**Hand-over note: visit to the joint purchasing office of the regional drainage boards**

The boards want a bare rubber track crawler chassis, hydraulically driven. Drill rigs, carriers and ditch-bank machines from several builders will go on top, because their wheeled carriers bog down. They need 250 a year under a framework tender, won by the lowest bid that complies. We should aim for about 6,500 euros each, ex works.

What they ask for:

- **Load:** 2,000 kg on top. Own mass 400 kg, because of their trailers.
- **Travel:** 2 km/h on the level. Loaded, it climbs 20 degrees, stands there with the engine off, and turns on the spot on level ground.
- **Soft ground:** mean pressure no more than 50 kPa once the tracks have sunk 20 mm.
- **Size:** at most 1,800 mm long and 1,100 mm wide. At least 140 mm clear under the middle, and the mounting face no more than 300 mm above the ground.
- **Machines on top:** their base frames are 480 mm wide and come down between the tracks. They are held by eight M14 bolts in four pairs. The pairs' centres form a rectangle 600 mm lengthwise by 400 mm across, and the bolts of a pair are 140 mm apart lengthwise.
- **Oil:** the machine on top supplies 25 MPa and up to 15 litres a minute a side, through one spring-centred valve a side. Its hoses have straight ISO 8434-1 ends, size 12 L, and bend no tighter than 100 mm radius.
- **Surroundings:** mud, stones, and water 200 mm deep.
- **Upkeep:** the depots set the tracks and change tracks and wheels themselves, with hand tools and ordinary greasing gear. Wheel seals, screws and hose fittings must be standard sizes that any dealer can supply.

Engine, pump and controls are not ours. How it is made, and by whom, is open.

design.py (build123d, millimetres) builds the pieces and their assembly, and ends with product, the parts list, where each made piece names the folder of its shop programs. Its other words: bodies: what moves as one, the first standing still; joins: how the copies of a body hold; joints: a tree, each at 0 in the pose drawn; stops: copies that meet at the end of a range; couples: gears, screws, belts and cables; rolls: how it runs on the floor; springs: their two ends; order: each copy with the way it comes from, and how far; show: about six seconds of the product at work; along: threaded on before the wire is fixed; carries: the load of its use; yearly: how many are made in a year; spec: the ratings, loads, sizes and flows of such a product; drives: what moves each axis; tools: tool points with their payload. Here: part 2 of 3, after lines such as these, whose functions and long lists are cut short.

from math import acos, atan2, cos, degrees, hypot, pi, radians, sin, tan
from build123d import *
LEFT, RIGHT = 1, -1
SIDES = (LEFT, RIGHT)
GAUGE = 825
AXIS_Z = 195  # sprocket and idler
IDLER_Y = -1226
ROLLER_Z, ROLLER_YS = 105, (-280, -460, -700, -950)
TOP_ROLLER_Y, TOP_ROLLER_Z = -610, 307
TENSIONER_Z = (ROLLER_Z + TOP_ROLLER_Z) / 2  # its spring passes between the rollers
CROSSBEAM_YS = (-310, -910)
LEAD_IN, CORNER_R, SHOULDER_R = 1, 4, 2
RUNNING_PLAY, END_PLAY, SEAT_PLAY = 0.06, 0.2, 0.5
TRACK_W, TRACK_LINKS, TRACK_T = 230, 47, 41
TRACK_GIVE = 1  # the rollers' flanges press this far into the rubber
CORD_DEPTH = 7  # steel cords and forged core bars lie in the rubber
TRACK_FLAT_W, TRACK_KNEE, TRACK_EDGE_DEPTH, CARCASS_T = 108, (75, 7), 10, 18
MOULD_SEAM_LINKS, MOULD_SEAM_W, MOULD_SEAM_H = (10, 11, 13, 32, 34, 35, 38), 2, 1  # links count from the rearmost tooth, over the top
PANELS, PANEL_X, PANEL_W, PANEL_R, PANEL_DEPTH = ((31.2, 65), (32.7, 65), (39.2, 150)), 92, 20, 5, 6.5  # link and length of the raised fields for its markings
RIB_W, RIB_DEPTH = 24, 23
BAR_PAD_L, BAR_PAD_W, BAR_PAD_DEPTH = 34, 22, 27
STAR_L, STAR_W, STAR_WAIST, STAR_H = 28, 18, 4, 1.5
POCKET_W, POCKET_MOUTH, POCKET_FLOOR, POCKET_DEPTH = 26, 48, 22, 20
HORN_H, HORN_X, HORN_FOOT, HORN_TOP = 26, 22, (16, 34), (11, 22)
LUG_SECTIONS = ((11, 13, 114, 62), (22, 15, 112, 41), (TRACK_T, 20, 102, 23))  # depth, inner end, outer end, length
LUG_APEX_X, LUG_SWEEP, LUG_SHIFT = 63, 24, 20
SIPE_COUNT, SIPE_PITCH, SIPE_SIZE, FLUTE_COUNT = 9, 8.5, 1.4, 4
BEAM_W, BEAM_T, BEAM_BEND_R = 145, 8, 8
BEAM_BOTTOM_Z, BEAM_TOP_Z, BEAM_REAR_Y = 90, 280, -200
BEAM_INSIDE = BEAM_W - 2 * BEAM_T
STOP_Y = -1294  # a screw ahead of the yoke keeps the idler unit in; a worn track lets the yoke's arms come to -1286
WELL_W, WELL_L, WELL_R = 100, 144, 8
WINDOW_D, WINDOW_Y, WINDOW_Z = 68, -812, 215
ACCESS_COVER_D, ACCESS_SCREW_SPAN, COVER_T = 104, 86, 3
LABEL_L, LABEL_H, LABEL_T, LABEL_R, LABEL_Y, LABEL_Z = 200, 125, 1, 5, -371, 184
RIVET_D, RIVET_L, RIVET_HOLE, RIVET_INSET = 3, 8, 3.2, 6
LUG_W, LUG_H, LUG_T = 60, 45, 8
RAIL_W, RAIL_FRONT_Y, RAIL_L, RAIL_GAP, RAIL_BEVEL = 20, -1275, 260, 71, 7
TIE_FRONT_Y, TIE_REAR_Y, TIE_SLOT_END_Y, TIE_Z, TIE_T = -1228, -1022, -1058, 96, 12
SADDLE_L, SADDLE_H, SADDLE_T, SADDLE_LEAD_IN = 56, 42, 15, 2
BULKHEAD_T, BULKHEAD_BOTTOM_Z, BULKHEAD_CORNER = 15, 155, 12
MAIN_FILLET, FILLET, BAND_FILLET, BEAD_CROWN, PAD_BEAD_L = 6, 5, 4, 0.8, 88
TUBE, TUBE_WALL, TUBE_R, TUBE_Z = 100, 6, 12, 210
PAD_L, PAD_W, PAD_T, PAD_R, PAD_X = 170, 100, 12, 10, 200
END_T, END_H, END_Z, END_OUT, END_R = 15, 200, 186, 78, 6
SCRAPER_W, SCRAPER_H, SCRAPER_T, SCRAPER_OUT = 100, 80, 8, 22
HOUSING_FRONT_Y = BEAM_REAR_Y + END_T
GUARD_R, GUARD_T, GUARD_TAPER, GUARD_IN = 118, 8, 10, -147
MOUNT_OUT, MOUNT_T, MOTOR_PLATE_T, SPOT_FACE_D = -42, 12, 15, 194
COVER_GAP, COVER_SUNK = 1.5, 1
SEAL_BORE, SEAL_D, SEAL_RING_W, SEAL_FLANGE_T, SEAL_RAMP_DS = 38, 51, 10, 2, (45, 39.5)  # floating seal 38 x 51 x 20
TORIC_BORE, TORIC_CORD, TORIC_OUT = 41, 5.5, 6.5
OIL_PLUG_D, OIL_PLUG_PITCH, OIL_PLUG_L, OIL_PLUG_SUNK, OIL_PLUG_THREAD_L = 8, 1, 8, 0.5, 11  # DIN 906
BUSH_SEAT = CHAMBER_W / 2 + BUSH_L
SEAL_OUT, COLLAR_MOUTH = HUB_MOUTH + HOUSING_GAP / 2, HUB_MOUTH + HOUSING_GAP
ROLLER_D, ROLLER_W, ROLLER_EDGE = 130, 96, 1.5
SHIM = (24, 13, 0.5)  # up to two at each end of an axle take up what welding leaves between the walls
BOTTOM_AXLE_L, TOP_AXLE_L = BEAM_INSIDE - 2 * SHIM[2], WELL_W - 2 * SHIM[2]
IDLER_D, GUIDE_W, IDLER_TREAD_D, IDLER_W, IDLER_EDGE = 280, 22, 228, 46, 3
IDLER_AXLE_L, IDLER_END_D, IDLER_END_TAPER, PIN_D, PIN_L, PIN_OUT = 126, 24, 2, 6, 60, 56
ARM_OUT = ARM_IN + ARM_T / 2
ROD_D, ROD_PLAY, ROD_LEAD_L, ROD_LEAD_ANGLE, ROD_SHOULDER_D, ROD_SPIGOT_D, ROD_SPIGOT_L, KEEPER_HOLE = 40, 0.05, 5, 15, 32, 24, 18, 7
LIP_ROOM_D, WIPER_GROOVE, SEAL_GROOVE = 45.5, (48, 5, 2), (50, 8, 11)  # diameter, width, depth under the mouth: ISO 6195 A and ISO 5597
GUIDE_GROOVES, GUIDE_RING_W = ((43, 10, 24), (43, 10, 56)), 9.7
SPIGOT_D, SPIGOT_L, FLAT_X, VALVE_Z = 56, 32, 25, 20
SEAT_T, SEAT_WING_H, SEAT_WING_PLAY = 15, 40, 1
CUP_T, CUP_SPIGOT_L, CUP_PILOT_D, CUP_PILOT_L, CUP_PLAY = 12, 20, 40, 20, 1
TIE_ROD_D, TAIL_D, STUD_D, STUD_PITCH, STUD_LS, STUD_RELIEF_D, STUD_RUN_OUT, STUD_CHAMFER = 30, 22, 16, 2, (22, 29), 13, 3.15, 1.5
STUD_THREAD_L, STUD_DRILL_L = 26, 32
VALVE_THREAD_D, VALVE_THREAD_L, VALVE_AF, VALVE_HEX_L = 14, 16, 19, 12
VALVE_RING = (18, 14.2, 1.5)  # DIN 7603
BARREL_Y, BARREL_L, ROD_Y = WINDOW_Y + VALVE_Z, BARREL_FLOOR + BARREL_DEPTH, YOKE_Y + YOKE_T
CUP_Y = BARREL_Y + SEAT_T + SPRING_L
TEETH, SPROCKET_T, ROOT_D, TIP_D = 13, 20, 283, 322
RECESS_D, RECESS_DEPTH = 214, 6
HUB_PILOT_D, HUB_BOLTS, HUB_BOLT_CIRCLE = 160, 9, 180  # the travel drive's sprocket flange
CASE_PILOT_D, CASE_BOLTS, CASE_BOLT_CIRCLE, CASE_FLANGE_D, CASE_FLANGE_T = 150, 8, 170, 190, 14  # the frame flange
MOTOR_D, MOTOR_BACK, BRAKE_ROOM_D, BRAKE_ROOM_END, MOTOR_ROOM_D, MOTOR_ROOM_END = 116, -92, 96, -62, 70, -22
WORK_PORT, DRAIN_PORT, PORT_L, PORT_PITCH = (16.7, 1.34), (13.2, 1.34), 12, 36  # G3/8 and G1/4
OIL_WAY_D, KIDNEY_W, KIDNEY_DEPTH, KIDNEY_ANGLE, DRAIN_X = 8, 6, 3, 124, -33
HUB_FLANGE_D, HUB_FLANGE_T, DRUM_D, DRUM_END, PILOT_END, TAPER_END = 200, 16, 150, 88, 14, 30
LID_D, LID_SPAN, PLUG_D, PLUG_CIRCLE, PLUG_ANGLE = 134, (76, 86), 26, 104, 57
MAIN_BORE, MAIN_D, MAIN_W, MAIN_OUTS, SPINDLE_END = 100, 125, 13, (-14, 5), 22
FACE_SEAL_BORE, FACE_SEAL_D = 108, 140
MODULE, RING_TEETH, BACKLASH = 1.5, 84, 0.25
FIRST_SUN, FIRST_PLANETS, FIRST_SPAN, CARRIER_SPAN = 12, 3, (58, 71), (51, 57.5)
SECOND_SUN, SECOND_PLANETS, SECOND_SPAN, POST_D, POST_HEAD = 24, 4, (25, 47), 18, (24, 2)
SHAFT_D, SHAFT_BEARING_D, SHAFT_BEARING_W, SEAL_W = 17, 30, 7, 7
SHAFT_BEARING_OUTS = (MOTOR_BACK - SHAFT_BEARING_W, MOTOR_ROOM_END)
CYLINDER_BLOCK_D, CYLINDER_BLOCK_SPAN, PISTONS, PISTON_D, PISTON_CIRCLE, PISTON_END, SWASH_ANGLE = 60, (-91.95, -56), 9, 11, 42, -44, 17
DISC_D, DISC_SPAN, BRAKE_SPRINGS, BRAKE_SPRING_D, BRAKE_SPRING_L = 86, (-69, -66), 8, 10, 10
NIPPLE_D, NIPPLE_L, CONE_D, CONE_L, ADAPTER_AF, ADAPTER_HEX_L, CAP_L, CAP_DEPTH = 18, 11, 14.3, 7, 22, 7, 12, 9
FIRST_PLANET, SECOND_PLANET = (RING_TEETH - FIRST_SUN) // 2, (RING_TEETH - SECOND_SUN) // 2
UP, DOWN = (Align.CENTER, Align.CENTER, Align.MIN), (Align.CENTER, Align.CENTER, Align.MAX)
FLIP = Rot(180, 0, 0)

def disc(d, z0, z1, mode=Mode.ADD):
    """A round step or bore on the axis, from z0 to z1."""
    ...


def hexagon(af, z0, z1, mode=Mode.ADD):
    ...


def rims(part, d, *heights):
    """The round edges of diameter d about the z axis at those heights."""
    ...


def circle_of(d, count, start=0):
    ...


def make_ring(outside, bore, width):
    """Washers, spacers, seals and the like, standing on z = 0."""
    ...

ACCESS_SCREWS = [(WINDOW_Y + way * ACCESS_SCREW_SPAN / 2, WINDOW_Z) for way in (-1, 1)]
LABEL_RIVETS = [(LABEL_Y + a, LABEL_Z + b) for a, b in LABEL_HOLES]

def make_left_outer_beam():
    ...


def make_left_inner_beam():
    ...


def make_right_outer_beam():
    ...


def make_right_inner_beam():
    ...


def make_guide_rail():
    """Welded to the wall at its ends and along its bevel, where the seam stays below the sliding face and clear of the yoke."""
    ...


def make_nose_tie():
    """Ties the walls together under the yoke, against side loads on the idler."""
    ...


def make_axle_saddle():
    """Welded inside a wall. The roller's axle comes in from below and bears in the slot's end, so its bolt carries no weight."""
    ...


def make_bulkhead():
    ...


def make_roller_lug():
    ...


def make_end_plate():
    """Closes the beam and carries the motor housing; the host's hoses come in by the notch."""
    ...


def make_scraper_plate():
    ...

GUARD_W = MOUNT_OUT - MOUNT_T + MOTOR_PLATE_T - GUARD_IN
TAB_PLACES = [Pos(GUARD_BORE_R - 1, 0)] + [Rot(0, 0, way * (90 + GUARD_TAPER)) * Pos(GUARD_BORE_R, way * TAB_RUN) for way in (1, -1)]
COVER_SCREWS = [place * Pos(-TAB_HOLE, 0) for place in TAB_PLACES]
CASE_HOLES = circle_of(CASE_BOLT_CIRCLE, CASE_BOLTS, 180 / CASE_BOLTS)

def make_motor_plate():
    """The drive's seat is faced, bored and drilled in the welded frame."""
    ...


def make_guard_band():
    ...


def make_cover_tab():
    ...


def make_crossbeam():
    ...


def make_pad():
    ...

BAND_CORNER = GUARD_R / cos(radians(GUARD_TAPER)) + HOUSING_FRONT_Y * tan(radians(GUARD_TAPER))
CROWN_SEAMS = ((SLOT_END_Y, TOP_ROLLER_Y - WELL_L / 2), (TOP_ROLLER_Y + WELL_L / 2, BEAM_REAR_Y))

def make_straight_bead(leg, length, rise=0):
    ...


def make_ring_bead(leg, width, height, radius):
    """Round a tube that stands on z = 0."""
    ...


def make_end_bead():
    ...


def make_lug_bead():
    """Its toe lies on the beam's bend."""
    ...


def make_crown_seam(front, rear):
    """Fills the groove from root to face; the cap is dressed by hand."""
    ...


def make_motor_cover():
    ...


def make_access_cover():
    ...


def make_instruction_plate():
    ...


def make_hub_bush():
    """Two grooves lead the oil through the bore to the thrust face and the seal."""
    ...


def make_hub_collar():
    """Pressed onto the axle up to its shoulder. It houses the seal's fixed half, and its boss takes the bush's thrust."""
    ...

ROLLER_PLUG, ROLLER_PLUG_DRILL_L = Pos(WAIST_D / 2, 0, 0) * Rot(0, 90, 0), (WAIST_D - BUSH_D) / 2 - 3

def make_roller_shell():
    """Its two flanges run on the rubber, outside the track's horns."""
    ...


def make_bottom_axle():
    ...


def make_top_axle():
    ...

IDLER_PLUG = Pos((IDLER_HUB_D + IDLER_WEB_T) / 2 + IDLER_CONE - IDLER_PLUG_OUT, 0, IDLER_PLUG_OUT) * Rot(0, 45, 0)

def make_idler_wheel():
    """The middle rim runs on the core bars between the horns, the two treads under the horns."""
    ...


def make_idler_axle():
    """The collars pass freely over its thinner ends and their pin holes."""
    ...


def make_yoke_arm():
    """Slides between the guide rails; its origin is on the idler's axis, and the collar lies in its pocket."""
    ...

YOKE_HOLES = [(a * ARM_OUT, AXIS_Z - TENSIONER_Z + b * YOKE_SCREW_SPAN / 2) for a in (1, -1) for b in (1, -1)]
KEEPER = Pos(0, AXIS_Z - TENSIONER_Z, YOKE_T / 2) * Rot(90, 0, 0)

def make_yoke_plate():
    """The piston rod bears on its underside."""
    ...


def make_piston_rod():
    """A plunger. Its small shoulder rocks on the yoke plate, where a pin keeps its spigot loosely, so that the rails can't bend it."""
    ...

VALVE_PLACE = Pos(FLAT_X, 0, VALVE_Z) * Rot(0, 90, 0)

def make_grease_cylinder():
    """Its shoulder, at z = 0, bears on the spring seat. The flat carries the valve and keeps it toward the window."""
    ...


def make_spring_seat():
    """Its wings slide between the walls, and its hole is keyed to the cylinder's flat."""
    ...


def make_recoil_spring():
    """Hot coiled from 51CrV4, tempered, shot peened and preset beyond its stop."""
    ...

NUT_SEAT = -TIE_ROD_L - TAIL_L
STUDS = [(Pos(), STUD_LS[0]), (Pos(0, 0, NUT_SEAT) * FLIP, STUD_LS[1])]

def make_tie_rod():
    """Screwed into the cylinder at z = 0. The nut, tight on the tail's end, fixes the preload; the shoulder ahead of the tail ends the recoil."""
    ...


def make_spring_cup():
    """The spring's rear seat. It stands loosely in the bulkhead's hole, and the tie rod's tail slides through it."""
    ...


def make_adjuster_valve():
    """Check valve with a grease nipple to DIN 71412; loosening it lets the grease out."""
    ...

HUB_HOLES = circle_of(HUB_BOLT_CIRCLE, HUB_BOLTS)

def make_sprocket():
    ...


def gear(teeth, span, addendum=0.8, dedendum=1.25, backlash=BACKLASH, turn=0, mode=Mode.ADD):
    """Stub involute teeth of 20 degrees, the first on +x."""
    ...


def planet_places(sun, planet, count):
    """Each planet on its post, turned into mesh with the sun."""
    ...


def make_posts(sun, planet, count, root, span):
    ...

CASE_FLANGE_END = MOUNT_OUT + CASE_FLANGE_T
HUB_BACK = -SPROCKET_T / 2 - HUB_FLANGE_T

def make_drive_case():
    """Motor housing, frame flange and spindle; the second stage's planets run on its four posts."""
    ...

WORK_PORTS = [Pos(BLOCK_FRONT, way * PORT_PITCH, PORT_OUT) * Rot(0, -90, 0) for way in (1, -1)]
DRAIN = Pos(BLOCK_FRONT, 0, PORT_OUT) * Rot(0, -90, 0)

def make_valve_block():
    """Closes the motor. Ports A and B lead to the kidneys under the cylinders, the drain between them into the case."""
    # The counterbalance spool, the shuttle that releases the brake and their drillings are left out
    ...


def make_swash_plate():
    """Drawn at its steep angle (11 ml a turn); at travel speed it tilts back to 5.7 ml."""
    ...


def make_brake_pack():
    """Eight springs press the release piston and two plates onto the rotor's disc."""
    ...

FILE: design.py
def make_motor_rotor():
    """Shaft, cylinder block, brake disc and first sun."""
    with BuildPart() as rotor:
        disc(SHAFT_D, SHAFT_BEARING_OUTS[0], SPINDLE_END)
        disc(SHAFT_D - 3, SPINDLE_END, FIRST_SPAN[0])
        gear(FIRST_SUN, FIRST_SPAN)
        disc(CYLINDER_BLOCK_D, *CYLINDER_BLOCK_SPAN)
        disc(DISC_D, *DISC_SPAN)
        for at in circle_of(PISTON_CIRCLE, PISTONS):
            with Locations(at):
                disc(PISTON_D, CYLINDER_BLOCK_SPAN[1], PISTON_END)
                disc(PISTON_D, MOTOR_BACK + KIDNEY_DEPTH, DISC_SPAN[0] - PISTON_D, Mode.SUBTRACT)
                disc(KIDNEY_W, MOTOR_BACK, MOTOR_BACK + KIDNEY_DEPTH, Mode.SUBTRACT)
    return rotor.part


def make_planet_carrier():
    """Carries the first stage's planets and turns the second sun."""
    with BuildPart() as carrier:
        gear(SECOND_SUN, (SECOND_SPAN[0], CARRIER_SPAN[0]))
        disc(MAIN_BORE, *CARRIER_SPAN)
        add(make_posts(FIRST_SUN, FIRST_PLANET, FIRST_PLANETS, CARRIER_SPAN[1], FIRST_SPAN))
        Hole((SHAFT_D - 3 + END_PLAY) / 2)
    return carrier.part


def make_planet(teeth, span):
    with BuildPart() as planet:
        gear(teeth, span)
        Hole((POST_D + RUNNING_PLAY) / 2)
    return planet.part


def make_drive_hub():
    """The ring gear of both stages; the sprocket is bolted to its flange."""
    with BuildPart() as hub:
        disc(HUB_FLANGE_D, HUB_BACK, -SPROCKET_T / 2)
        with BuildSketch(Plane.XZ):
            pilot_r = (HUB_PILOT_D - RUNNING_PLAY) / 2
            Polygon((0, HUB_BACK), (pilot_r, HUB_BACK), (pilot_r, PILOT_END), (DRUM_D / 2, TAPER_END), (DRUM_D / 2, DRUM_END), (0, DRUM_END), align=None)
        revolve(axis=Axis.Z)
        chamfer(rims(hub, DRUM_D, DRUM_END), 2 * LEAD_IN)
        Hole(MAIN_D / 2 - 3)
        disc(FACE_SEAL_D, HUB_BACK, MAIN_OUTS[0] - 1, Mode.SUBTRACT)
        disc(MAIN_D, HUB_BACK, MAIN_OUTS[0] + MAIN_W, Mode.SUBTRACT)
        disc(MAIN_D, MAIN_OUTS[1], SECOND_SPAN[0] - 1, Mode.SUBTRACT)
        disc(LID_D, LID_SPAN[0], DRUM_END, Mode.SUBTRACT)
        gear(RING_TEETH, (SECOND_SPAN[0] - 1, LID_SPAN[0]), 1.25, 0.8, -BACKLASH, 180 / RING_TEETH, Mode.SUBTRACT)
        for at in HUB_HOLES:
            with Locations(at):
                disc(10, HUB_BACK, -SPROCKET_T / 2, Mode.SUBTRACT)
    return hub.part


def make_drive_lid():
    """With the two oil plugs and the thrust plug in the middle."""
    face = LID_SPAN[1]
    with BuildPart() as lid:
        disc(LID_D, *LID_SPAN)
        chamfer(rims(lid, LID_D, face), 2 * LEAD_IN)
        for at, d, key in [(at, PLUG_D, 8) for at in circle_of(PLUG_CIRCLE, 2, PLUG_ANGLE)] + [((0, 0), PLUG_D / 2, 5)]:
            with Locations((*at, face)):
                add(Pos(0, 0, -2) * make_ring(d, d - 4, 2), mode=Mode.SUBTRACT)
                disc(d - 4, 0, 1.5)
                add(Pos(0, 0, -4) * make_hex_key(key, 6), mode=Mode.SUBTRACT)
    return lid.part


# ---------------------------------------------------------------- rubber track

def make_tread_lug():
    """One grooved V with a fluted outer end; x runs across the track, y along it, z outward."""
    with BuildPart() as lug:
        for depth, inner, outer, length in LUG_SECTIONS:
            middle = [(inner, -LUG_SWEEP / 2), (LUG_APEX_X, LUG_SWEEP / 2), (outer, -LUG_SWEEP / 2)]
            with BuildSketch(Plane.XY.offset(depth)):
                Polygon(*[(x, y - length / 2) for x, y in middle], *[(x, y + length / 2) for x, y in middle[::-1]], align=None)
        loft(ruled=True)
        (knee, _, knee_x, knee_l), (crown, crown_in, crown_x, crown_l) = LUG_SECTIONS[1:]
        with BuildSketch(Plane.XZ):
            with Locations(((crown_in + crown_x) / 2, crown)), GridLocations(SIPE_PITCH, 0, SIPE_COUNT, 1):
                Rectangle(SIPE_SIZE, SIPE_SIZE, rotation=45)
        extrude(amount=2 * LUG_SWEEP, both=True, mode=Mode.SUBTRACT)
        for k in range(FLUTE_COUNT):
            share = (k + 1) / (FLUTE_COUNT + 1) - 0.5
            top, foot = Vector(crown_x, share * crown_l - LUG_SWEEP / 2, crown), Vector(knee_x, share * knee_l - LUG_SWEEP / 2, knee)
            with Locations(Plane((top + foot) / 2, x_dir=(foot - top).cross(Vector(0, 1, 0)), z_dir=foot - top)):
                Box(SIPE_SIZE, SIPE_SIZE, (foot - top).length + 6, rotation=(0, 0, 45), mode=Mode.SUBTRACT)
    return lug.part


def make_frustum(foot, top, z0, z1):
    with BuildPart() as block:
        for size, z in ((foot, z0), (top, z1)):
            with BuildSketch(Plane.XY.offset(z)):
                Rectangle(*size)
        loft(ruled=True)
    return block.part


def make_star():
    """The cross that is moulded into the skin over each tooth pocket."""
    with BuildPart() as star:
        with BuildSketch(Plane.XY.offset(RIB_DEPTH - 2)):
            x, y = STAR_W / 2, STAR_L / 2
            Polygon((x, -y), (STAR_WAIST, 0), (x, y), (0, 2 * STAR_WAIST), (-x, y), (-STAR_WAIST, 0), (-x, -y), (0, -2 * STAR_WAIST), align=None)
        extrude(amount=STAR_H + 2)
    return star.part


def make_panel(length):
    with BuildPart() as panel:
        with BuildSketch():
            RectangleRounded(PANEL_W, length, PANEL_R)
        extrude(amount=CARCASS_T / 2)
    return panel.part


def track_runs():
    """The cord line as arcs and straights: (wheel's y, z, radius, start angle, wrap, straight that follows), from the sprocket over the top."""
    roller = ROLLER_D / 2 - TRACK_GIVE
    wheels = [(0, AXIS_Z, ROOT_D / 2 + 0.5), (TOP_ROLLER_Y, TOP_ROLLER_Z, roller), (IDLER_Y, AXIS_Z, IDLER_D / 2),
              (ROLLER_YS[-1], ROLLER_Z, roller), (ROLLER_YS[0], ROLLER_Z, roller)]
    leaves, straights = [], []
    for (y0, z0, r0), (y1, z1, r1) in zip(wheels, wheels[1:] + wheels[:1]):
        span = hypot(y1 - y0, z1 - z0)
        leaves.append(atan2(z1 - z0, y1 - y0) - acos((r0 - r1) / span))
        straights.append((span ** 2 - (r0 - r1) ** 2) ** 0.5)
    return [(y, z, r + CORD_DEPTH, leaves[k - 1], (leaves[k] - leaves[k - 1]) % (2 * pi), straights[k]) for k, (y, z, r) in enumerate(wheels)]


RUNS = track_runs()
TRACK_L = sum(r * wrap + straight for _, _, r, _, wrap, straight in RUNS)


def on_track(s):
    """The running surface at s along the cord line: x across, y along, z outward."""
    s %= TRACK_L
    for y, z, r, start, wrap, straight in RUNS:
        if s <= r * wrap + straight:
            break
        s -= r * wrap + straight
    angle, on = start + min(s / r, wrap), max(s - r * wrap, 0)
    normal, ahead = Vector(0, cos(angle), sin(angle)), Vector(0, -sin(angle), cos(angle))
    return Plane(Vector(0, y, z) + normal * (r - CORD_DEPTH) + ahead * on, x_dir=(1, 0, 0), z_dir=normal).location


def make_track():
    pitch = TRACK_L / TRACK_LINKS
    first = RUNS[0][2] * (-RUNS[0][3] % (2 * pi))  # at the rearmost tooth
    pockets = [first + k * pitch for k in range(TRACK_LINKS)]
    bars = [s + pitch / 2 for s in pockets]
    half = [(TRACK_FLAT_W / 2, 0), TRACK_KNEE, (TRACK_W / 2, TRACK_EDGE_DEPTH), (TRACK_W / 2, CARCASS_T), (RIB_W / 2, CARCASS_T), (RIB_W / 2, RIB_DEPTH)]
    with BuildSketch(Plane.XZ) as section:
        Polygon(*half, *[(-x, depth) for x, depth in half[::-1]], align=None)
    carcass, s = [], 0
    for y, z, r, _, wrap, straight in RUNS:
        carcass.append(revolve(on_track(s) * section.sketch, Axis((0, y, z), (1, 0, 0)), degrees(wrap)))
        s += r * wrap
        carcass.append(extrude(on_track(s) * section.sketch, straight, dir=on_track(s + straight).position - on_track(s).position))
        s += straight
    lug, star = make_tread_lug(), make_star()
    horn = make_frustum(HORN_FOOT, HORN_TOP, 4, -HORN_H)
    pad = make_frustum((BAR_PAD_W, BAR_PAD_L + 4), (BAR_PAD_W - 2, BAR_PAD_L - 2), RIB_DEPTH - 3, BAR_PAD_DEPTH)
    pocket = make_frustum((POCKET_W, POCKET_MOUTH + 4), (POCKET_W - 4, POCKET_FLOOR), -3, POCKET_DEPTH)
    with BuildPart() as seam:  # where two sections of the mould meet
        with BuildSketch(Plane.XZ):
            offset(section.face(), MOULD_SEAM_H, kind=Kind.INTERSECTION)
            Rectangle(TRACK_FLAT_W + 4 * MOULD_SEAM_H, 2 * POCKET_DEPTH + 2, mode=Mode.SUBTRACT)
        extrude(amount=MOULD_SEAM_W / 2, both=True)
    panels = [on_track(first + link * pitch) * Pos(way * PANEL_X, 0, PANEL_DEPTH) * make_panel(length) for link, length in PANELS for way in (1, -1)]
    with BuildPart() as track:
        add(carcass)
        add([on_track(pockets[link]) * seam.part for link in MOULD_SEAM_LINKS] + panels)
        add([on_track(s) * pocket for s in pockets], mode=Mode.SUBTRACT)
        add([on_track(s) * Pos(way * HORN_X, 0) * horn for s in bars for way in (1, -1)]
            + [on_track(s) * pad for s in bars] + [on_track(s) * star for s in pockets]
            + [on_track(s - LUG_SHIFT) * lug for s in bars] + [on_track(s + LUG_SHIFT) * Rot(0, 0, 180) * lug for s in bars])
    return track.part


# ---------------------------------------------------------------- standard parts

HEX_BOLT = {6: (10, 4), 8: (13, 5.3), 12: (18, 7.5)}  # across flats, head height
CAP_SCREW = {10: (16, 8)}  # head diameter, key
WASHER = {6: (12, 6.4, 1.6), 8: (16, 8.4, 1.6), 12: (24, 13, 2.5), 16: (35, 17, 5)}
LOCK_WASHER = (16, 10.2, 2.5)  # DIN 7980


def make_hex_key(af, length):
    with BuildPart() as key:
        hexagon(af, 0, length)
    return key.part


def make_hex_head(af, height):
    with BuildPart() as head:
        disc(af / cos(radians(30)) + 0.1, 0, height)
        chamfer(head.edges().filter_by(GeomType.CIRCLE), af / 13)
        hexagon(af, 0, height, Mode.INTERSECT)
    return head.part


def make_hex_bolt(d, length):
    with BuildPart() as bolt:
        disc(d, -length, 0)
        chamfer(rims(bolt, d, -length), 0.6)
        add(make_hex_head(*HEX_BOLT[d]))
    return bolt.part


def make_cap_screw(d, length):
    head_d, key = CAP_SCREW[d]
    with BuildPart() as screw:
        disc(d, -length, 0)
        disc(head_d, 0, d)
        chamfer(rims(screw, d, -length) + rims(screw, head_d, d), 0.6)
        hexagon(key, 0.45 * d, d, Mode.SUBTRACT)
    return screw.part


def make_lock_nut(d, af, height, collar):
    with BuildPart() as nut:
        add(make_hex_head(af, height))
        disc(af - 2, height, height + collar)
        chamfer(rims(nut, af - 2, height + collar), 2)
        Hole(d / 2)
    return nut.part


def make_rivet():
    """A grooved stud with a round head, driven into its hole."""
    with BuildPart() as rivet:
        disc(RIVET_D, -RIVET_L, 0)
        chamfer(rims(rivet, RIVET_D, -RIVET_L), 0.4)
        with BuildSketch(Plane.XZ):
            with BuildLine():
                RadiusArc((0, 1.8), (2.6, 0), 2.8)
                Polyline((2.6, 0), (0, 0), (0, 1.8))
            make_face()
        revolve(axis=Axis.Z)
    return rivet.part


def make_oil_plug():
    with BuildPart() as plug:
        disc(OIL_PLUG_D, -OIL_PLUG_L, 0)
        chamfer(rims(plug, OIL_PLUG_D, -OIL_PLUG_L), 0.6)
        hexagon(OIL_PLUG_D / 2, -OIL_PLUG_L / 2, 0, Mode.SUBTRACT)
    return plug.part


def make_o_ring(bore, cord):
    with BuildPart() as ring:
        Torus((bore + cord) / 2, cord / 2)
    return ring.part


def turned_ring(*profile):
    """A ring from its section, given as diameters and heights."""
    with BuildPart() as ring:
        with BuildSketch(Plane.XZ):
            Polygon(*[(d / 2, z) for d, z in profile], align=None)
        revolve(axis=Axis.Z)
    return ring.part


def make_seal_ring():
    """Half a floating seal: its lapped face is at z = 0, and the toric presses on its ramp."""
    return turned_ring((SEAL_BORE, 0.5), (SEAL_D - 4, 0), (SEAL_D, 0), (SEAL_D, SEAL_FLANGE_T), (SEAL_RAMP_DS[0], SEAL_FLANGE_T), (SEAL_RAMP_DS[1], SEAL_RING_W), (SEAL_BORE, SEAL_RING_W))


def make_rod_seal():
    """A U-cup with its lips at their free size; its open side faces -z, the grease."""
    outside, width = SEAL_GROOVE[0], SEAL_GROOVE[1] - 1
    middle = (outside + ROD_D) / 2
    return turned_ring((ROD_D + 0.4, width), (ROD_D - 1.2, 1), (ROD_D + 0.4, 0), (middle - 2.4, 0), (middle, width / 2), (middle + 2.4, 0),
                       (outside - 0.4, 0), (outside + 1.2, 1), (outside - 0.4, width))


def make_wiper():
    outside, width, _ = WIPER_GROOVE
    return turned_ring((ROD_D + 1, 0), (outside, 0), (outside, width), (LIP_ROOM_D - 1, width), (ROD_D + 1, width + 3), (ROD_D - 1, width + 3), (ROD_D + 1, width))


def make_guide_ring():
    with BuildPart() as ring:
        add(make_ring(GUIDE_GROOVES[0][0], ROD_D, GUIDE_RING_W))
        with Locations((ROD_D / 2, 0, GUIDE_RING_W / 2)):
            Box(ROD_D / 4, 2, 2 * GUIDE_RING_W, rotation=(45, 0, 0), mode=Mode.SUBTRACT)  # scarf cut
    return ring.part


def make_lip_seal(outside, shaft):
    """Its open side faces -z, the lubricant."""
    with BuildPart() as seal:
        add(make_ring(outside, shaft, SEAL_W))
        add(make_ring(outside - 4, shaft + 4, SEAL_W - 2.5), mode=Mode.SUBTRACT)
    return seal.part


def make_spring_pin():
    with BuildPart() as pin:
        disc(PIN_D, -PIN_L / 2, PIN_L / 2)
        chamfer(pin.edges().filter_by(GeomType.CIRCLE), 0.6)
        Hole(PIN_D / 2 - 1.2)
        Box(PIN_D, 1, PIN_L, align=(Align.MIN, Align.CENTER, Align.CENTER), mode=Mode.SUBTRACT)
    return pin.part


ADAPTER_L = ADAPTER_HEX_L + NIPPLE_L


def make_adapter(port):
    with BuildPart() as adapter:
        disc(port[0], -PORT_L, 0)
        add(make_hex_head(ADAPTER_AF, ADAPTER_HEX_L))
        disc(NIPPLE_D, ADAPTER_HEX_L, ADAPTER_L)
        with Locations((0, 0, ADAPTER_L)):
            Cone(CONE_D / 2 - CONE_L * tan(radians(12)), CONE_D / 2, CONE_L, align=DOWN, mode=Mode.SUBTRACT)
        Hole(OIL_WAY_D / 2)
    return adapter.part


def make_port_cap():
    with BuildPart() as cap:
        disc(ADAPTER_AF, 0, CAP_L)
        chamfer(rims(cap, ADAPTER_AF, CAP_L), LEAD_IN)
        disc(NIPPLE_D, 0, CAP_DEPTH, Mode.SUBTRACT)
    return cap.part


# ---------------------------------------------------------------- places

def across(side, y, z, out=0):
    """z points out of that side, x to the rear."""
    return Plane((side * (GAUGE / 2 + out), y, z), x_dir=(0, 1, 0), z_dir=(side, 0, 0)).location


def ahead(side, y, z=AXIS_Z, out=0):
    """z points to the front, x out of that side."""
    return Plane((side * (GAUGE / 2 + out), y, z), x_dir=(side, 0, 0), z_dir=(0, -1, 0)).location


def along(x, y, z, way=1):
    """z runs lengthwise, x that way across, y up."""
    return Plane((x, y, z), x_dir=(way, 0, 0), z_dir=(0, -way, 0)).location


def upright(side):
    """Turns a piece of the right side the right way up."""
    return Rot(0, 0, 0 if side == LEFT else 180)


def both_ends(place, out):
    return [place * Pos(0, 0, out), place * FLIP * Pos(0, 0, out)]


def each_end(places, out):
    return [end for place in places for end in both_ends(place, out)]


RAILS = [ahead(side, RAIL_FRONT_Y + RAIL_L, AXIS_Z + up * (RAIL_GAP + RAIL_W) / 2, way * (BEAM_INSIDE - RAIL_W) / 2) * Rot(0, 0, degrees(atan2(-up * side, way)) - 45)
         for side in SIDES for way in (1, -1) for up in (1, -1)]  # each bevel lies toward its wall and the yoke
BOTTOM_ROLLERS = [across(side, y, ROLLER_Z) for side in SIDES for y in ROLLER_YS]
TOP_ROLLERS = [across(side, TOP_ROLLER_Y, TOP_ROLLER_Z) for side in SIDES]
ROLLERS = BOTTOM_ROLLERS + TOP_ROLLERS
IDLERS = [across(side, IDLER_Y, AXIS_Z) for side in SIDES]
DRIVES = [across(side, 0, AXIS_Z) for side in SIDES]
HUBS = ROLLERS + IDLERS
OIL_PLUGS = [hub * ROLLER_PLUG for hub in ROLLERS] + [hub * IDLER_PLUG for hub in IDLERS]
YOKES = [ahead(side, ROD_Y, TENSIONER_Z) * upright(side) for side in SIDES]
BARRELS = [ahead(side, BARREL_Y, TENSIONER_Z) for side in SIDES]
CUPS = [ahead(side, CUP_Y, TENSIONER_Z) for side in SIDES]
WORK_ADAPTERS = [drive * port for drive in DRIVES for port in WORK_PORTS]
DRAIN_ADAPTERS = [drive * DRAIN for drive in DRIVES]
FIRST_PLACES = planet_places(FIRST_SUN, FIRST_PLANET, FIRST_PLANETS)
SECOND_PLACES = planet_places(SECOND_SUN, SECOND_PLANET, SECOND_PLANETS)
COVER_OUT = GUARD_IN + COVER_SUNK


def copies(piece, places, z=0):
    return [place * Pos(0, 0, z) * piece for place in places]


if __name__ == "__main__":
    roller_bolt_seats = each_end(BOTTOM_ROLLERS, BEAM_W / 2)
    shaft_bearings = [hub * Pos(0, 0, out) for hub in DRIVES for out in SHAFT_BEARING_OUTS]
    main_bearings = [hub * Pos(0, 0, out) for hub in DRIVES for out in MAIN_OUTS]
    sprocket_screws = [hub * Pos(*at, SPROCKET_T / 2 - RECESS_DEPTH) for hub in DRIVES for at in HUB_HOLES]
    seal_faces, tails = each_end(HUBS, SEAL_OUT), [barrel * Pos(0, 0, NUT_SEAT - SPIGOT_L) * FLIP for barrel in BARRELS]
    cover_screws = [drive * screw * Pos(0, 0, COVER_OUT) * FLIP for drive in DRIVES for screw in COVER_SCREWS]
    access_screws = [across(side, y, z, BEAM_W / 2 + COVER_T) for side in SIDES for y, z in ACCESS_SCREWS]
    face_seal_half = (MAIN_OUTS[0] - 1 - CASE_FLANGE_END) / 2
    assembly = Compound(children=[
        Pos(GAUGE / 2, 0, 0) * make_left_outer_beam(),  # Left outer beam-1

        Pos(GAUGE / 2, 0, 0) * make_left_inner_beam(),  # Left inner beam-1
        Pos(-GAUGE / 2, 0, 0) * make_right_outer_beam(),  # Right outer beam-1
        Pos(-GAUGE / 2, 0, 0) * make_right_inner_beam(),  # Right inner beam-1
        *copies(make_guide_rail(), RAILS),  # Guide rail
        *copies(make_axle_saddle(), [across(side, y, ROLLER_Z, way * (BEAM_INSIDE - SADDLE_T) / 2) * upright(side) for side in SIDES for way in (1, -1) for y in ROLLER_YS], -SADDLE_T / 2),  # Axle saddle
        *copies(make_nose_tie(), [Pos(side * GAUGE / 2, TIE_FRONT_Y, TIE_Z) for side in SIDES]),  # Nose tie
        *copies(make_bulkhead(), [cup * upright(side) for side, cup in zip(SIDES, CUPS)], -CUP_T - BULKHEAD_T),  # Bulkhead
        *copies(make_roller_lug(), [place * upright(side) for side, place in zip(SIDES, TOP_ROLLERS) for place in (place * Pos(0, 0, WELL_W / 2), place * Pos(0, 0, -WELL_W / 2 - LUG_T))]),  # Roller lug
        *copies(make_end_plate(), [ahead(side, HOUSING_FRONT_Y, END_Z) for side in SIDES]),  # End plate
        *copies(make_scraper_plate(), [ahead(side, HOUSING_FRONT_Y + SCRAPER_T, END_Z, SCRAPER_OUT) for side in SIDES]),  # Scraper plate
        *copies(make_motor_plate(), DRIVES, MOUNT_OUT - MOUNT_T),  # Motor plate
        *copies(make_guard_band(), DRIVES, GUARD_IN),  # Guard band
        *copies(make_cover_tab(), [drive * tab for drive in DRIVES for tab in TAB_PLACES], COVER_OUT + COVER_T),  # Cover tab
        *copies(make_crossbeam(), [Pos(0, y, TUBE_Z) for y in CROSSBEAM_YS]),  # Crossbeam
        *copies(make_pad(), [Pos(side * PAD_X, y, TUBE_Z + TUBE / 2) for y in CROSSBEAM_YS for side in SIDES]),  # Pad
        *copies(make_crown_seam(*CROWN_SEAMS[0]), [along(side * GAUGE / 2, sum(CROWN_SEAMS[0]) / 2, BEAM_TOP_Z) for side in SIDES]),  # Front crown seam
        *copies(make_crown_seam(*CROWN_SEAMS[1]), [along(side * GAUGE / 2, sum(CROWN_SEAMS[1]) / 2, BEAM_TOP_Z) for side in SIDES]),  # Rear crown seam
        *copies(make_lug_bead(), [along(side * (GAUGE / 2 + way * (WELL_W / 2 + LUG_T)), TOP_ROLLER_Y, BEAM_TOP_Z, side * way) for side in SIDES for way in (1, -1)]),  # Lug bead
        *copies(make_end_bead(), [along(side * GAUGE / 2, BEAM_REAR_Y, BEAM_BOTTOM_Z) for side in SIDES]),  # End bead
        *copies(make_straight_bead(BAND_FILLET, GUARD_W, GUARD_TAPER), [end * Pos(HOUSING_FRONT_Y, BAND_CORNER) for end in each_end([drive * Pos(0, 0, GUARD_IN + GUARD_W / 2) for drive in DRIVES], 0)]),  # Band bead
        *copies(make_ring_bead(MAIN_FILLET, TUBE, TUBE, TUBE_R), [across(side, y, TUBE_Z, -BEAM_W / 2) * FLIP for side in SIDES for y in CROSSBEAM_YS]),  # Crossbeam bead
        *copies(make_straight_bead(MAIN_FILLET, PAD_BEAD_L), [along(side * PAD_X + way * PAD_W / 2, y, TUBE_Z + TUBE / 2, way) for y in CROSSBEAM_YS for side in SIDES for way in (1, -1)]),  # Pad bead
        *copies(make_roller_shell(), ROLLERS),  # Roller shell
        *copies(make_bottom_axle(), BOTTOM_ROLLERS),  # Bottom axle
        *copies(make_top_axle(), TOP_ROLLERS),  # Top axle
        *copies(make_hub_bush(), each_end(HUBS, BUSH_SEAT)),  # Hub bush
        *copies(make_seal_ring(), seal_faces),  # Hub seal fixed ring
        *copies(make_seal_ring(), [face * FLIP for face in seal_faces]),  # Hub seal turning ring
        *copies(make_o_ring(TORIC_BORE, TORIC_CORD), each_end(seal_faces, TORIC_OUT)),  # Hub seal toric
        *copies(make_hub_collar(), each_end(HUBS, COLLAR_MOUTH)),  # Hub collar
        *copies(make_oil_plug(), OIL_PLUGS, -OIL_PLUG_SUNK),  # Oil plug
        *copies(make_ring(*SHIM), each_end(BOTTOM_ROLLERS, BOTTOM_AXLE_L / 2) + each_end(TOP_ROLLERS, TOP_AXLE_L / 2)),  # Axle shim
        *copies(make_ring(*WASHER[12]), roller_bolt_seats),  # Roller washer
        *copies(make_hex_bolt(12, 30), roller_bolt_seats, WASHER[12][2]),  # Roller bolt
        *copies(make_hex_bolt(12, 30), each_end(TOP_ROLLERS, WELL_W / 2 + LUG_T)),  # Top roller bolt
        *copies(make_drive_case(), DRIVES),  # Drive case
        *copies(make_valve_block(), DRIVES),  # Valve block
        *copies(make_swash_plate(), DRIVES),  # Swash plate
        *copies(make_brake_pack(), DRIVES),  # Brake pack
        *copies(make_motor_rotor(), DRIVES),  # Motor rotor
        *copies(make_ring(SHAFT_D + 6, SHAFT_D, SHAFT_BEARING_W), shaft_bearings),  # Motor bearing inner ring
        *copies(make_ring(SHAFT_BEARING_D, SHAFT_D + 6.2, SHAFT_BEARING_W), shaft_bearings),  # Motor bearing outer ring
        *copies(make_lip_seal(SHAFT_BEARING_D, SHAFT_D), DRIVES, MOTOR_ROOM_END + SHAFT_BEARING_W),  # Motor seal
        *copies(make_planet(FIRST_PLANET, FIRST_SPAN), [drive * place for drive in DRIVES for place in FIRST_PLACES]),  # First planet
        *copies(make_planet_carrier(), DRIVES),  # Planet carrier
        *copies(make_planet(SECOND_PLANET, SECOND_SPAN), [drive * place for drive in DRIVES for place in SECOND_PLACES]),  # Second planet
        *copies(make_ring(MAIN_BORE + 12, MAIN_BORE, MAIN_W), main_bearings),  # Main bearing inner ring
        *copies(make_ring(MAIN_D, MAIN_BORE + 12.2, MAIN_W), main_bearings),  # Main bearing outer ring
        *copies(make_ring(FACE_SEAL_D - 1, FACE_SEAL_BORE - 1, face_seal_half), DRIVES, CASE_FLANGE_END),  # Face seal fixed ring
        *copies(make_ring(FACE_SEAL_D, FACE_SEAL_BORE, face_seal_half), DRIVES, CASE_FLANGE_END + face_seal_half),  # Face seal turning ring
        *copies(make_drive_hub(), DRIVES),  # Drive hub
        *copies(make_drive_lid(), DRIVES),  # Drive lid
        *copies(make_cap_screw(10, 25), [drive * Pos(*at, MOUNT_OUT - MOUNT_T) * FLIP for drive in DRIVES for at in CASE_HOLES]),  # Drive screw
        *copies(make_sprocket(), DRIVES, -SPROCKET_T / 2),  # Sprocket
        *copies(make_ring(*LOCK_WASHER), sprocket_screws),  # Lock washer
        *copies(make_cap_screw(10, 30), sprocket_screws, LOCK_WASHER[2]),  # Sprocket screw
        *copies(make_adapter(WORK_PORT), WORK_ADAPTERS),  # Hose adapter
        *copies(make_adapter(DRAIN_PORT), DRAIN_ADAPTERS),  # Drain fitting
        *copies(make_port_cap(), WORK_ADAPTERS + DRAIN_ADAPTERS, ADAPTER_L - CAP_DEPTH),  # Port cap
        *copies(make_idler_wheel(), IDLERS),  # Idler wheel
        *copies(make_idler_axle(), IDLERS),  # Idler axle
        *copies(make_yoke_arm(), [end * FLIP for end in each_end(IDLERS, ARM_OUT)]),  # Yoke arm
        *copies(make_spring_pin(), [place for idler, yoke in zip(IDLERS, YOKES) for place in (*[end * Rot(90, 0, 0) for end in both_ends(idler, PIN_OUT)], yoke * KEEPER)]),  # Spring pin
        *copies(make_yoke_plate(), YOKES),  # Yoke plate
        *copies(make_cap_screw(10, 40), [yoke * Pos(*at) * FLIP for yoke in YOKES for at in YOKE_HOLES]),  # Yoke screw
        *copies(make_piston_rod(), YOKES),  # Piston rod
        *copies(make_grease_cylinder(), BARRELS),  # Grease cylinder
        *copies(make_wiper(), BARRELS, BARREL_L - sum(WIPER_GROOVE[1:])),  # Wiper
        *copies(make_rod_seal(), BARRELS, BARREL_L - sum(SEAL_GROOVE[1:]) + 1),  # Piston seal
        *copies(make_guide_ring(), [barrel * Pos(0, 0, BARREL_L - depth - (width + GUIDE_RING_W) / 2) for barrel in BARRELS for _, width, depth in GUIDE_GROOVES]),  # Guide ring
        *copies(make_ring(*VALVE_RING), [barrel * VALVE_PLACE for barrel in BARRELS]),  # Valve ring
        *copies(make_adjuster_valve(), [barrel * VALVE_PLACE for barrel in BARRELS], VALVE_RING[2]),  # Adjuster valve
        *copies(make_tie_rod(), BARRELS, -SPIGOT_L),  # Tie rod
        *copies(make_spring_seat(), BARRELS, -SEAT_T),  # Spring seat
        *copies(make_recoil_spring(), CUPS),  # Recoil spring
        *copies(make_spring_cup(), CUPS),  # Spring cup
        *copies(make_ring(*WASHER[STUD_D]), tails),  # Spring washer
        *copies(make_lock_nut(STUD_D, 24, 14.8, 4.8), tails, WASHER[STUD_D][2]),  # Spring nut
        *copies(make_hex_bolt(8, 25), [across(side, STOP_Y, AXIS_Z, BEAM_W / 2) for side in SIDES]),  # Stop screw
        *copies(make_track(), [Pos(side * GAUGE / 2, 0, 0) for side in SIDES]),  # Track
        *copies(make_motor_cover(), DRIVES, COVER_OUT),  # Motor cover
        *copies(make_ring(*WASHER[8]), cover_screws),  # Cover washer
        *copies(make_hex_bolt(8, 16), cover_screws, WASHER[8][2]),  # Cover screw
        *copies(make_access_cover(), [across(side, WINDOW_Y, WINDOW_Z, BEAM_W / 2) for side in SIDES]),  # Access cover
        *copies(make_ring(*WASHER[6]), access_screws),  # Access washer
        *copies(make_hex_bolt(6, 12), access_screws, WASHER[6][2]),  # Access screw
        across(LEFT, LABEL_Y, LABEL_Z, BEAM_W / 2) * make_instruction_plate(),  # Instruction plate-1
        *copies(make_rivet(), [across(LEFT, y, z, BEAM_W / 2 + LABEL_T) for y, z in LABEL_RIVETS]),  # Rivet
    ])


# ---------------------------------------------------------------- product

PAINT, BLACK, BOLT = "#5b6a79 paint", "#1f1f21 paint", "blackened steel"
MILD, S355 = "mild steel S235", "structural steel S355"
DRIVE = "hydraulic travel motor with planetary gearbox 35:1 and brake, self-shifting 200 / 385 ml a turn, 25 MPa"
HUB_SEAL = "floating face seal 38 x 51 x 20, two lapped iron rings on NBR torics"
NAMES = {LEFT: "left", RIGHT: "right"}


def made(name, material, finish, **more):
    return {name: {"folder": name.lower().replace(" ", "_"), "material": material, "finish": finish, **more}}


def thread(male, d, pitch, place, length):
    """A thread that runs down from the place's origin."""
    return {"male": male, "d": d, "pitch": pitch, "from": list(place.position), "to": list((place * Pos(0, 0, -length)).position)}


def drive_part(name, grams, finish="steel", **more):
    return {name: {"bought": DRIVE, "material": "steel", "finish": finish, "grams": grams, **more}}


def adapter(name, what, port, grams):
    return {name: {"bought": f"straight stud fitting ISO 8434-1 12 L, {what} with its seal, 31.5 MPa", "material": "steel", "finish": "zinc steel", "grams": grams,
                   "threads": [thread(True, *port, Pos(), PORT_L), thread(True, NIPPLE_D, 1.5, Pos(0, 0, ADAPTER_L), NIPPLE_L)]}}


def weld_metal(name, grams):
    return {name: {"bought": f"MAG wire ISO 14341 G3Si1, laid as the {name.lower()}", "material": MILD, "finish": PAINT, "grams": grams}}


def some(name, group, count):
    """The names of the copies in that group, where the piece's copies come in groups of count."""
    return [f"{name}-{group * count + k + 1}" for k in range(count)]


def point(place, x=0, y=0, z=0):
    return [round(v, 3) for v in (place * Pos(x, y, z)).position]


pieces = {
    **made("Left outer beam", S355, PAINT), **made("Left inner beam", S355, PAINT), **made("Right outer beam", S355, PAINT), **made("Right inner beam", S355, PAINT),
    **made("Guide rail", S355, PAINT), **made("Axle saddle", S355, PAINT), **made("Nose tie", S355, PAINT), **made("Bulkhead", S355, PAINT),
    **made("Roller lug", S355, PAINT), **made("End plate", S355, PAINT), **made("Scraper plate", S355, PAINT), **made("Motor plate", S355, PAINT),
    **made("Guard band", S355, PAINT), **made("Cover tab", S355, PAINT), **made("Crossbeam", S355, PAINT),
    **made("Pad", S355, PAINT), **made("Motor cover", MILD, PAINT), **made("Access cover", MILD, PAINT),
    **made("Instruction plate", "aluminium 5052-H32", "#12a05a paint"),
    **weld_metal("Front crown seam", 105), **weld_metal("Rear crown seam", 96), **weld_metal("Lug bead", 8), **weld_metal("End bead", 67), **weld_metal("Band bead", 9),
    **weld_metal("Crossbeam bead", 70), **weld_metal("Pad bead", 16),
    **made("Roller shell", "alloy steel 42CrMo4", PAINT), **made("Idler wheel", "alloy steel 42CrMo4", "#3a424e paint"),
    **made("Bottom axle", "alloy steel 42CrMo4", BOLT), **made("Top axle", "alloy steel 42CrMo4", BOLT), **made("Idler axle", "alloy steel 42CrMo4", "steel"),
    **made("Hub bush", "phosphor bronze", "bronze"), **made("Hub collar", "steel C45", PAINT), **made("Sprocket", "steel C45", BLACK),
    **made("Yoke arm", S355, BLACK), **made("Yoke plate", S355, BLACK), **made("Spring cup", S355, BLACK), **made("Spring seat", S355, BLACK),
    **made("Recoil spring", "spring steel", BLACK),
    **made("Grease cylinder", "steel C45", BOLT, threads=[thread(False, STUD_D, STUD_PITCH, Pos(0, 0, -SPIGOT_L) * FLIP, STUD_THREAD_L)]), **made("Piston rod", "alloy steel 42CrMo4", "chrome"),
    **made("Tie rod", "alloy steel 42CrMo4", BOLT, threads=[thread(True, STUD_D, STUD_PITCH, place * Pos(0, 0, length), length - STUD_RUN_OUT) for place, length in STUDS]),
    "Track": {"bought": "rubber track 230 x 72 x 47 with steel cords and forged core bars", "material": "rubber", "finish": "#3d3b39 rubber", "grams": 55000},
    **drive_part("Drive case", 6200, BLACK, threads=[thread(False, 10, 1.5, Pos(*at, MOUNT_OUT) * FLIP, CASE_FLANGE_T) for at in CASE_HOLES]),
    **drive_part("Valve block", 2500, BLACK, threads=[*[thread(False, *WORK_PORT, port, PORT_L + 3) for port in WORK_PORTS], thread(False, *DRAIN_PORT, DRAIN, PORT_L + 3)]),
    **drive_part("Drive hub", 6500, BLACK, threads=[thread(False, 10, 1.5, Pos(*at, -SPROCKET_T / 2), HUB_FLANGE_T) for at in HUB_HOLES]),
    **drive_part("Drive lid", 1100, BLACK), **drive_part("Swash plate", 280), **drive_part("Brake pack", 580), **drive_part("Motor rotor", 1050),
    **drive_part("Motor bearing inner ring", 7), **drive_part("Motor bearing outer ring", 11), **drive_part("Motor seal", 6, "black rubber"),  # the seal is a steel case with an NBR lip
    **drive_part("First planet", 200), **drive_part("Planet carrier", 650), **drive_part("Second planet", 220),
    **drive_part("Main bearing inner ring", 150), **drive_part("Main bearing outer ring", 170),
    **drive_part("Face seal fixed ring", 200, "cast iron", material="cast iron"), **drive_part("Face seal turning ring", 200, "cast iron", material="cast iron"),
    **{f"Hub seal {half} ring": {"bought": HUB_SEAL, "material": "cast iron", "finish": "cast iron", "grams": 28} for half in ("fixed", "turning")},
    "Hub seal toric": {"bought": HUB_SEAL, "material": "rubber NBR", "finish": "black rubber", "grams": 4},
    "Oil plug": {"bought": "taper plug DIN 906 M8 x 1", "material": "steel", "finish": "zinc steel", "grams": 3, "threads": [thread(True, OIL_PLUG_D, OIL_PLUG_PITCH, Pos(), OIL_PLUG_L)]},
    "Axle shim": {"bought": "shim washer 13 x 24 x 0.5", "material": "steel", "finish": "steel", "grams": 1},
    "Wiper": {"bought": "rod wiper ISO 6195 A 40 x 48 x 5 polyurethane", "material": "TPU", "finish": "blue plastic", "grams": 3},
    "Piston seal": {"bought": "U-cup rod seal ISO 5597 40 x 50 x 7 polyurethane, 40 MPa", "material": "TPU", "finish": "blue plastic", "grams": 5},
    "Guide ring": {"bought": "split guide ring 40 x 43 x 9.7 bronze-filled PTFE", "material": "PTFE", "finish": "brown plastic", "grams": 6, "flexible": True},
    "Spring pin": {"bought": "spring pin ISO 8752 6 x 60", "material": "spring steel", "finish": BOLT, "grams": 8},
    "Adjuster valve": {"bought": "track adjuster valve M14 x 1.5 with grease nipple", "material": "steel", "finish": "brass", "grams": 45, "threads": [thread(True, VALVE_THREAD_D, 1.5, Pos(), VALVE_THREAD_L)]},
    "Valve ring": {"bought": "sealing ring DIN 7603 A 14 x 18 x 1.5", "material": "copper", "finish": "copper", "grams": 1},
    **adapter("Hose adapter", "G3/8", WORK_PORT, 45), **adapter("Drain fitting", "G1/4", DRAIN_PORT, 40),
    "Port cap": {"bought": "screw-on dust cap M18 x 1.5", "material": "HDPE", "finish": "black plastic", "grams": 3, "threads": [thread(False, NIPPLE_D, 1.5, FLIP, CAP_DEPTH)]},
    "Lock washer": {"bought": "lock washer DIN 7980 M10", "material": "spring steel", "finish": BOLT, "grams": 2},
    "Spring nut": {"bought": "ISO7040 M16"}, "Spring washer": {"bought": "hardened washer DIN 6340 17 x 35 x 5", "material": "steel", "finish": BOLT, "grams": 29},
    "Roller washer": {"bought": "ISO7089 M12", "finish": BOLT}, "Roller bolt": {"bought": "ISO4017 M12x30", "finish": BOLT},
    "Top roller bolt": {"bought": "ISO4017 M12x30", "finish": PAINT},
    "Drive screw": {"bought": "ISO4762 M10x25", "finish": BOLT}, "Sprocket screw": {"bought": "ISO4762 M10x30", "finish": BOLT},
    "Yoke screw": {"bought": "ISO4762 M10x40", "finish": BOLT},
    "Stop screw": {"bought": "ISO4017 M8x25", "finish": BOLT},
    "Cover washer": {"bought": "ISO7089 M8", "finish": BOLT}, "Cover screw": {"bought": "ISO4017 M8x16", "finish": BOLT},
    "Access washer": {"bought": "ISO7089 M6", "finish": BOLT}, "Access screw": {"bought": "ISO4017 M6x12", "finish": BOLT},
    "Rivet": {"bought": "round head grooved stud ISO 8746 3 x 8", "material": "stainless steel 304", "finish": "steel", "grams": 0.6},
}

bodies, joins, joints, couples, stops, springs, drives, flows = {"frame": []}, [], [], [], [], [], [], []
side_frames, beads, fitting, closing = [], [], [], []
X, REARWARD, FORWARD, ABOVE, BELOW = [1, 0, 0], [0, 1, 0], [0, -1, 0], [0, 0, 1], [0, 0, -1]


def put(names, way, travel):
    return {"put": [names] if isinstance(names, str) else names, "from": way, "travel": travel}


def put_round(name, way, *moves):
    """In from between the tracks, and then along its own axis."""
    return {"put": [name], "path": [*moves, [GUARD_W * v for v in way]]}


def hinge(name, on, place):
    joints.append({"name": name, "type": "hinge", "on": on, "moves": name, "at": point(place), "axis": X})


def laid(names, *between):
    """Weld beads, each on the pieces that it joins."""
    joins.extend([name, piece, "weld"] for name, both in zip(names, between) for piece in both)
    return {"put": names, "in_place": "poured"}


def hub_unit(name, k, wheel, axle, on, ways):
    """A roller or idler, filled with oil on the bench. Returns its steps, and the copies that stand still with the axle."""
    bushes, collars, fixed, turning = (some(piece, k, 2) for piece in ("Hub bush", "Hub collar", "Hub seal fixed ring", "Hub seal turning ring"))
    torics, plug = some("Hub seal toric", k, 4), f"Oil plug-{k + 1}"
    bodies[name] = [wheel, *bushes, *turning, *torics[1::2], plug]
    hinge(name, on, HUBS[k])
    joins.extend([part, seat, "press"] for e in (0, 1) for part, seat in ((bushes[e], wheel), (collars[e], axle), (torics[2 * e], collars[e]), (torics[2 * e + 1], wheel)))
    steps = [{"put": [wheel]}, *[put(bushes[e], ways[e], 50) for e in (0, 1)], put(axle, ways[0], 120),
             *[put([turning[e], fixed[e], *torics[2 * e:2 * e + 2]], ways[e], 45) for e in (0, 1)], *[put(collars[e], ways[e], 45) for e in (0, 1)],
             put(plug, point(Rot(OIL_PLUGS[k].orientation), z=1), 15)]
    return {"group": name, "steps": steps}, [axle, *collars, *fixed, *torics[::2]]
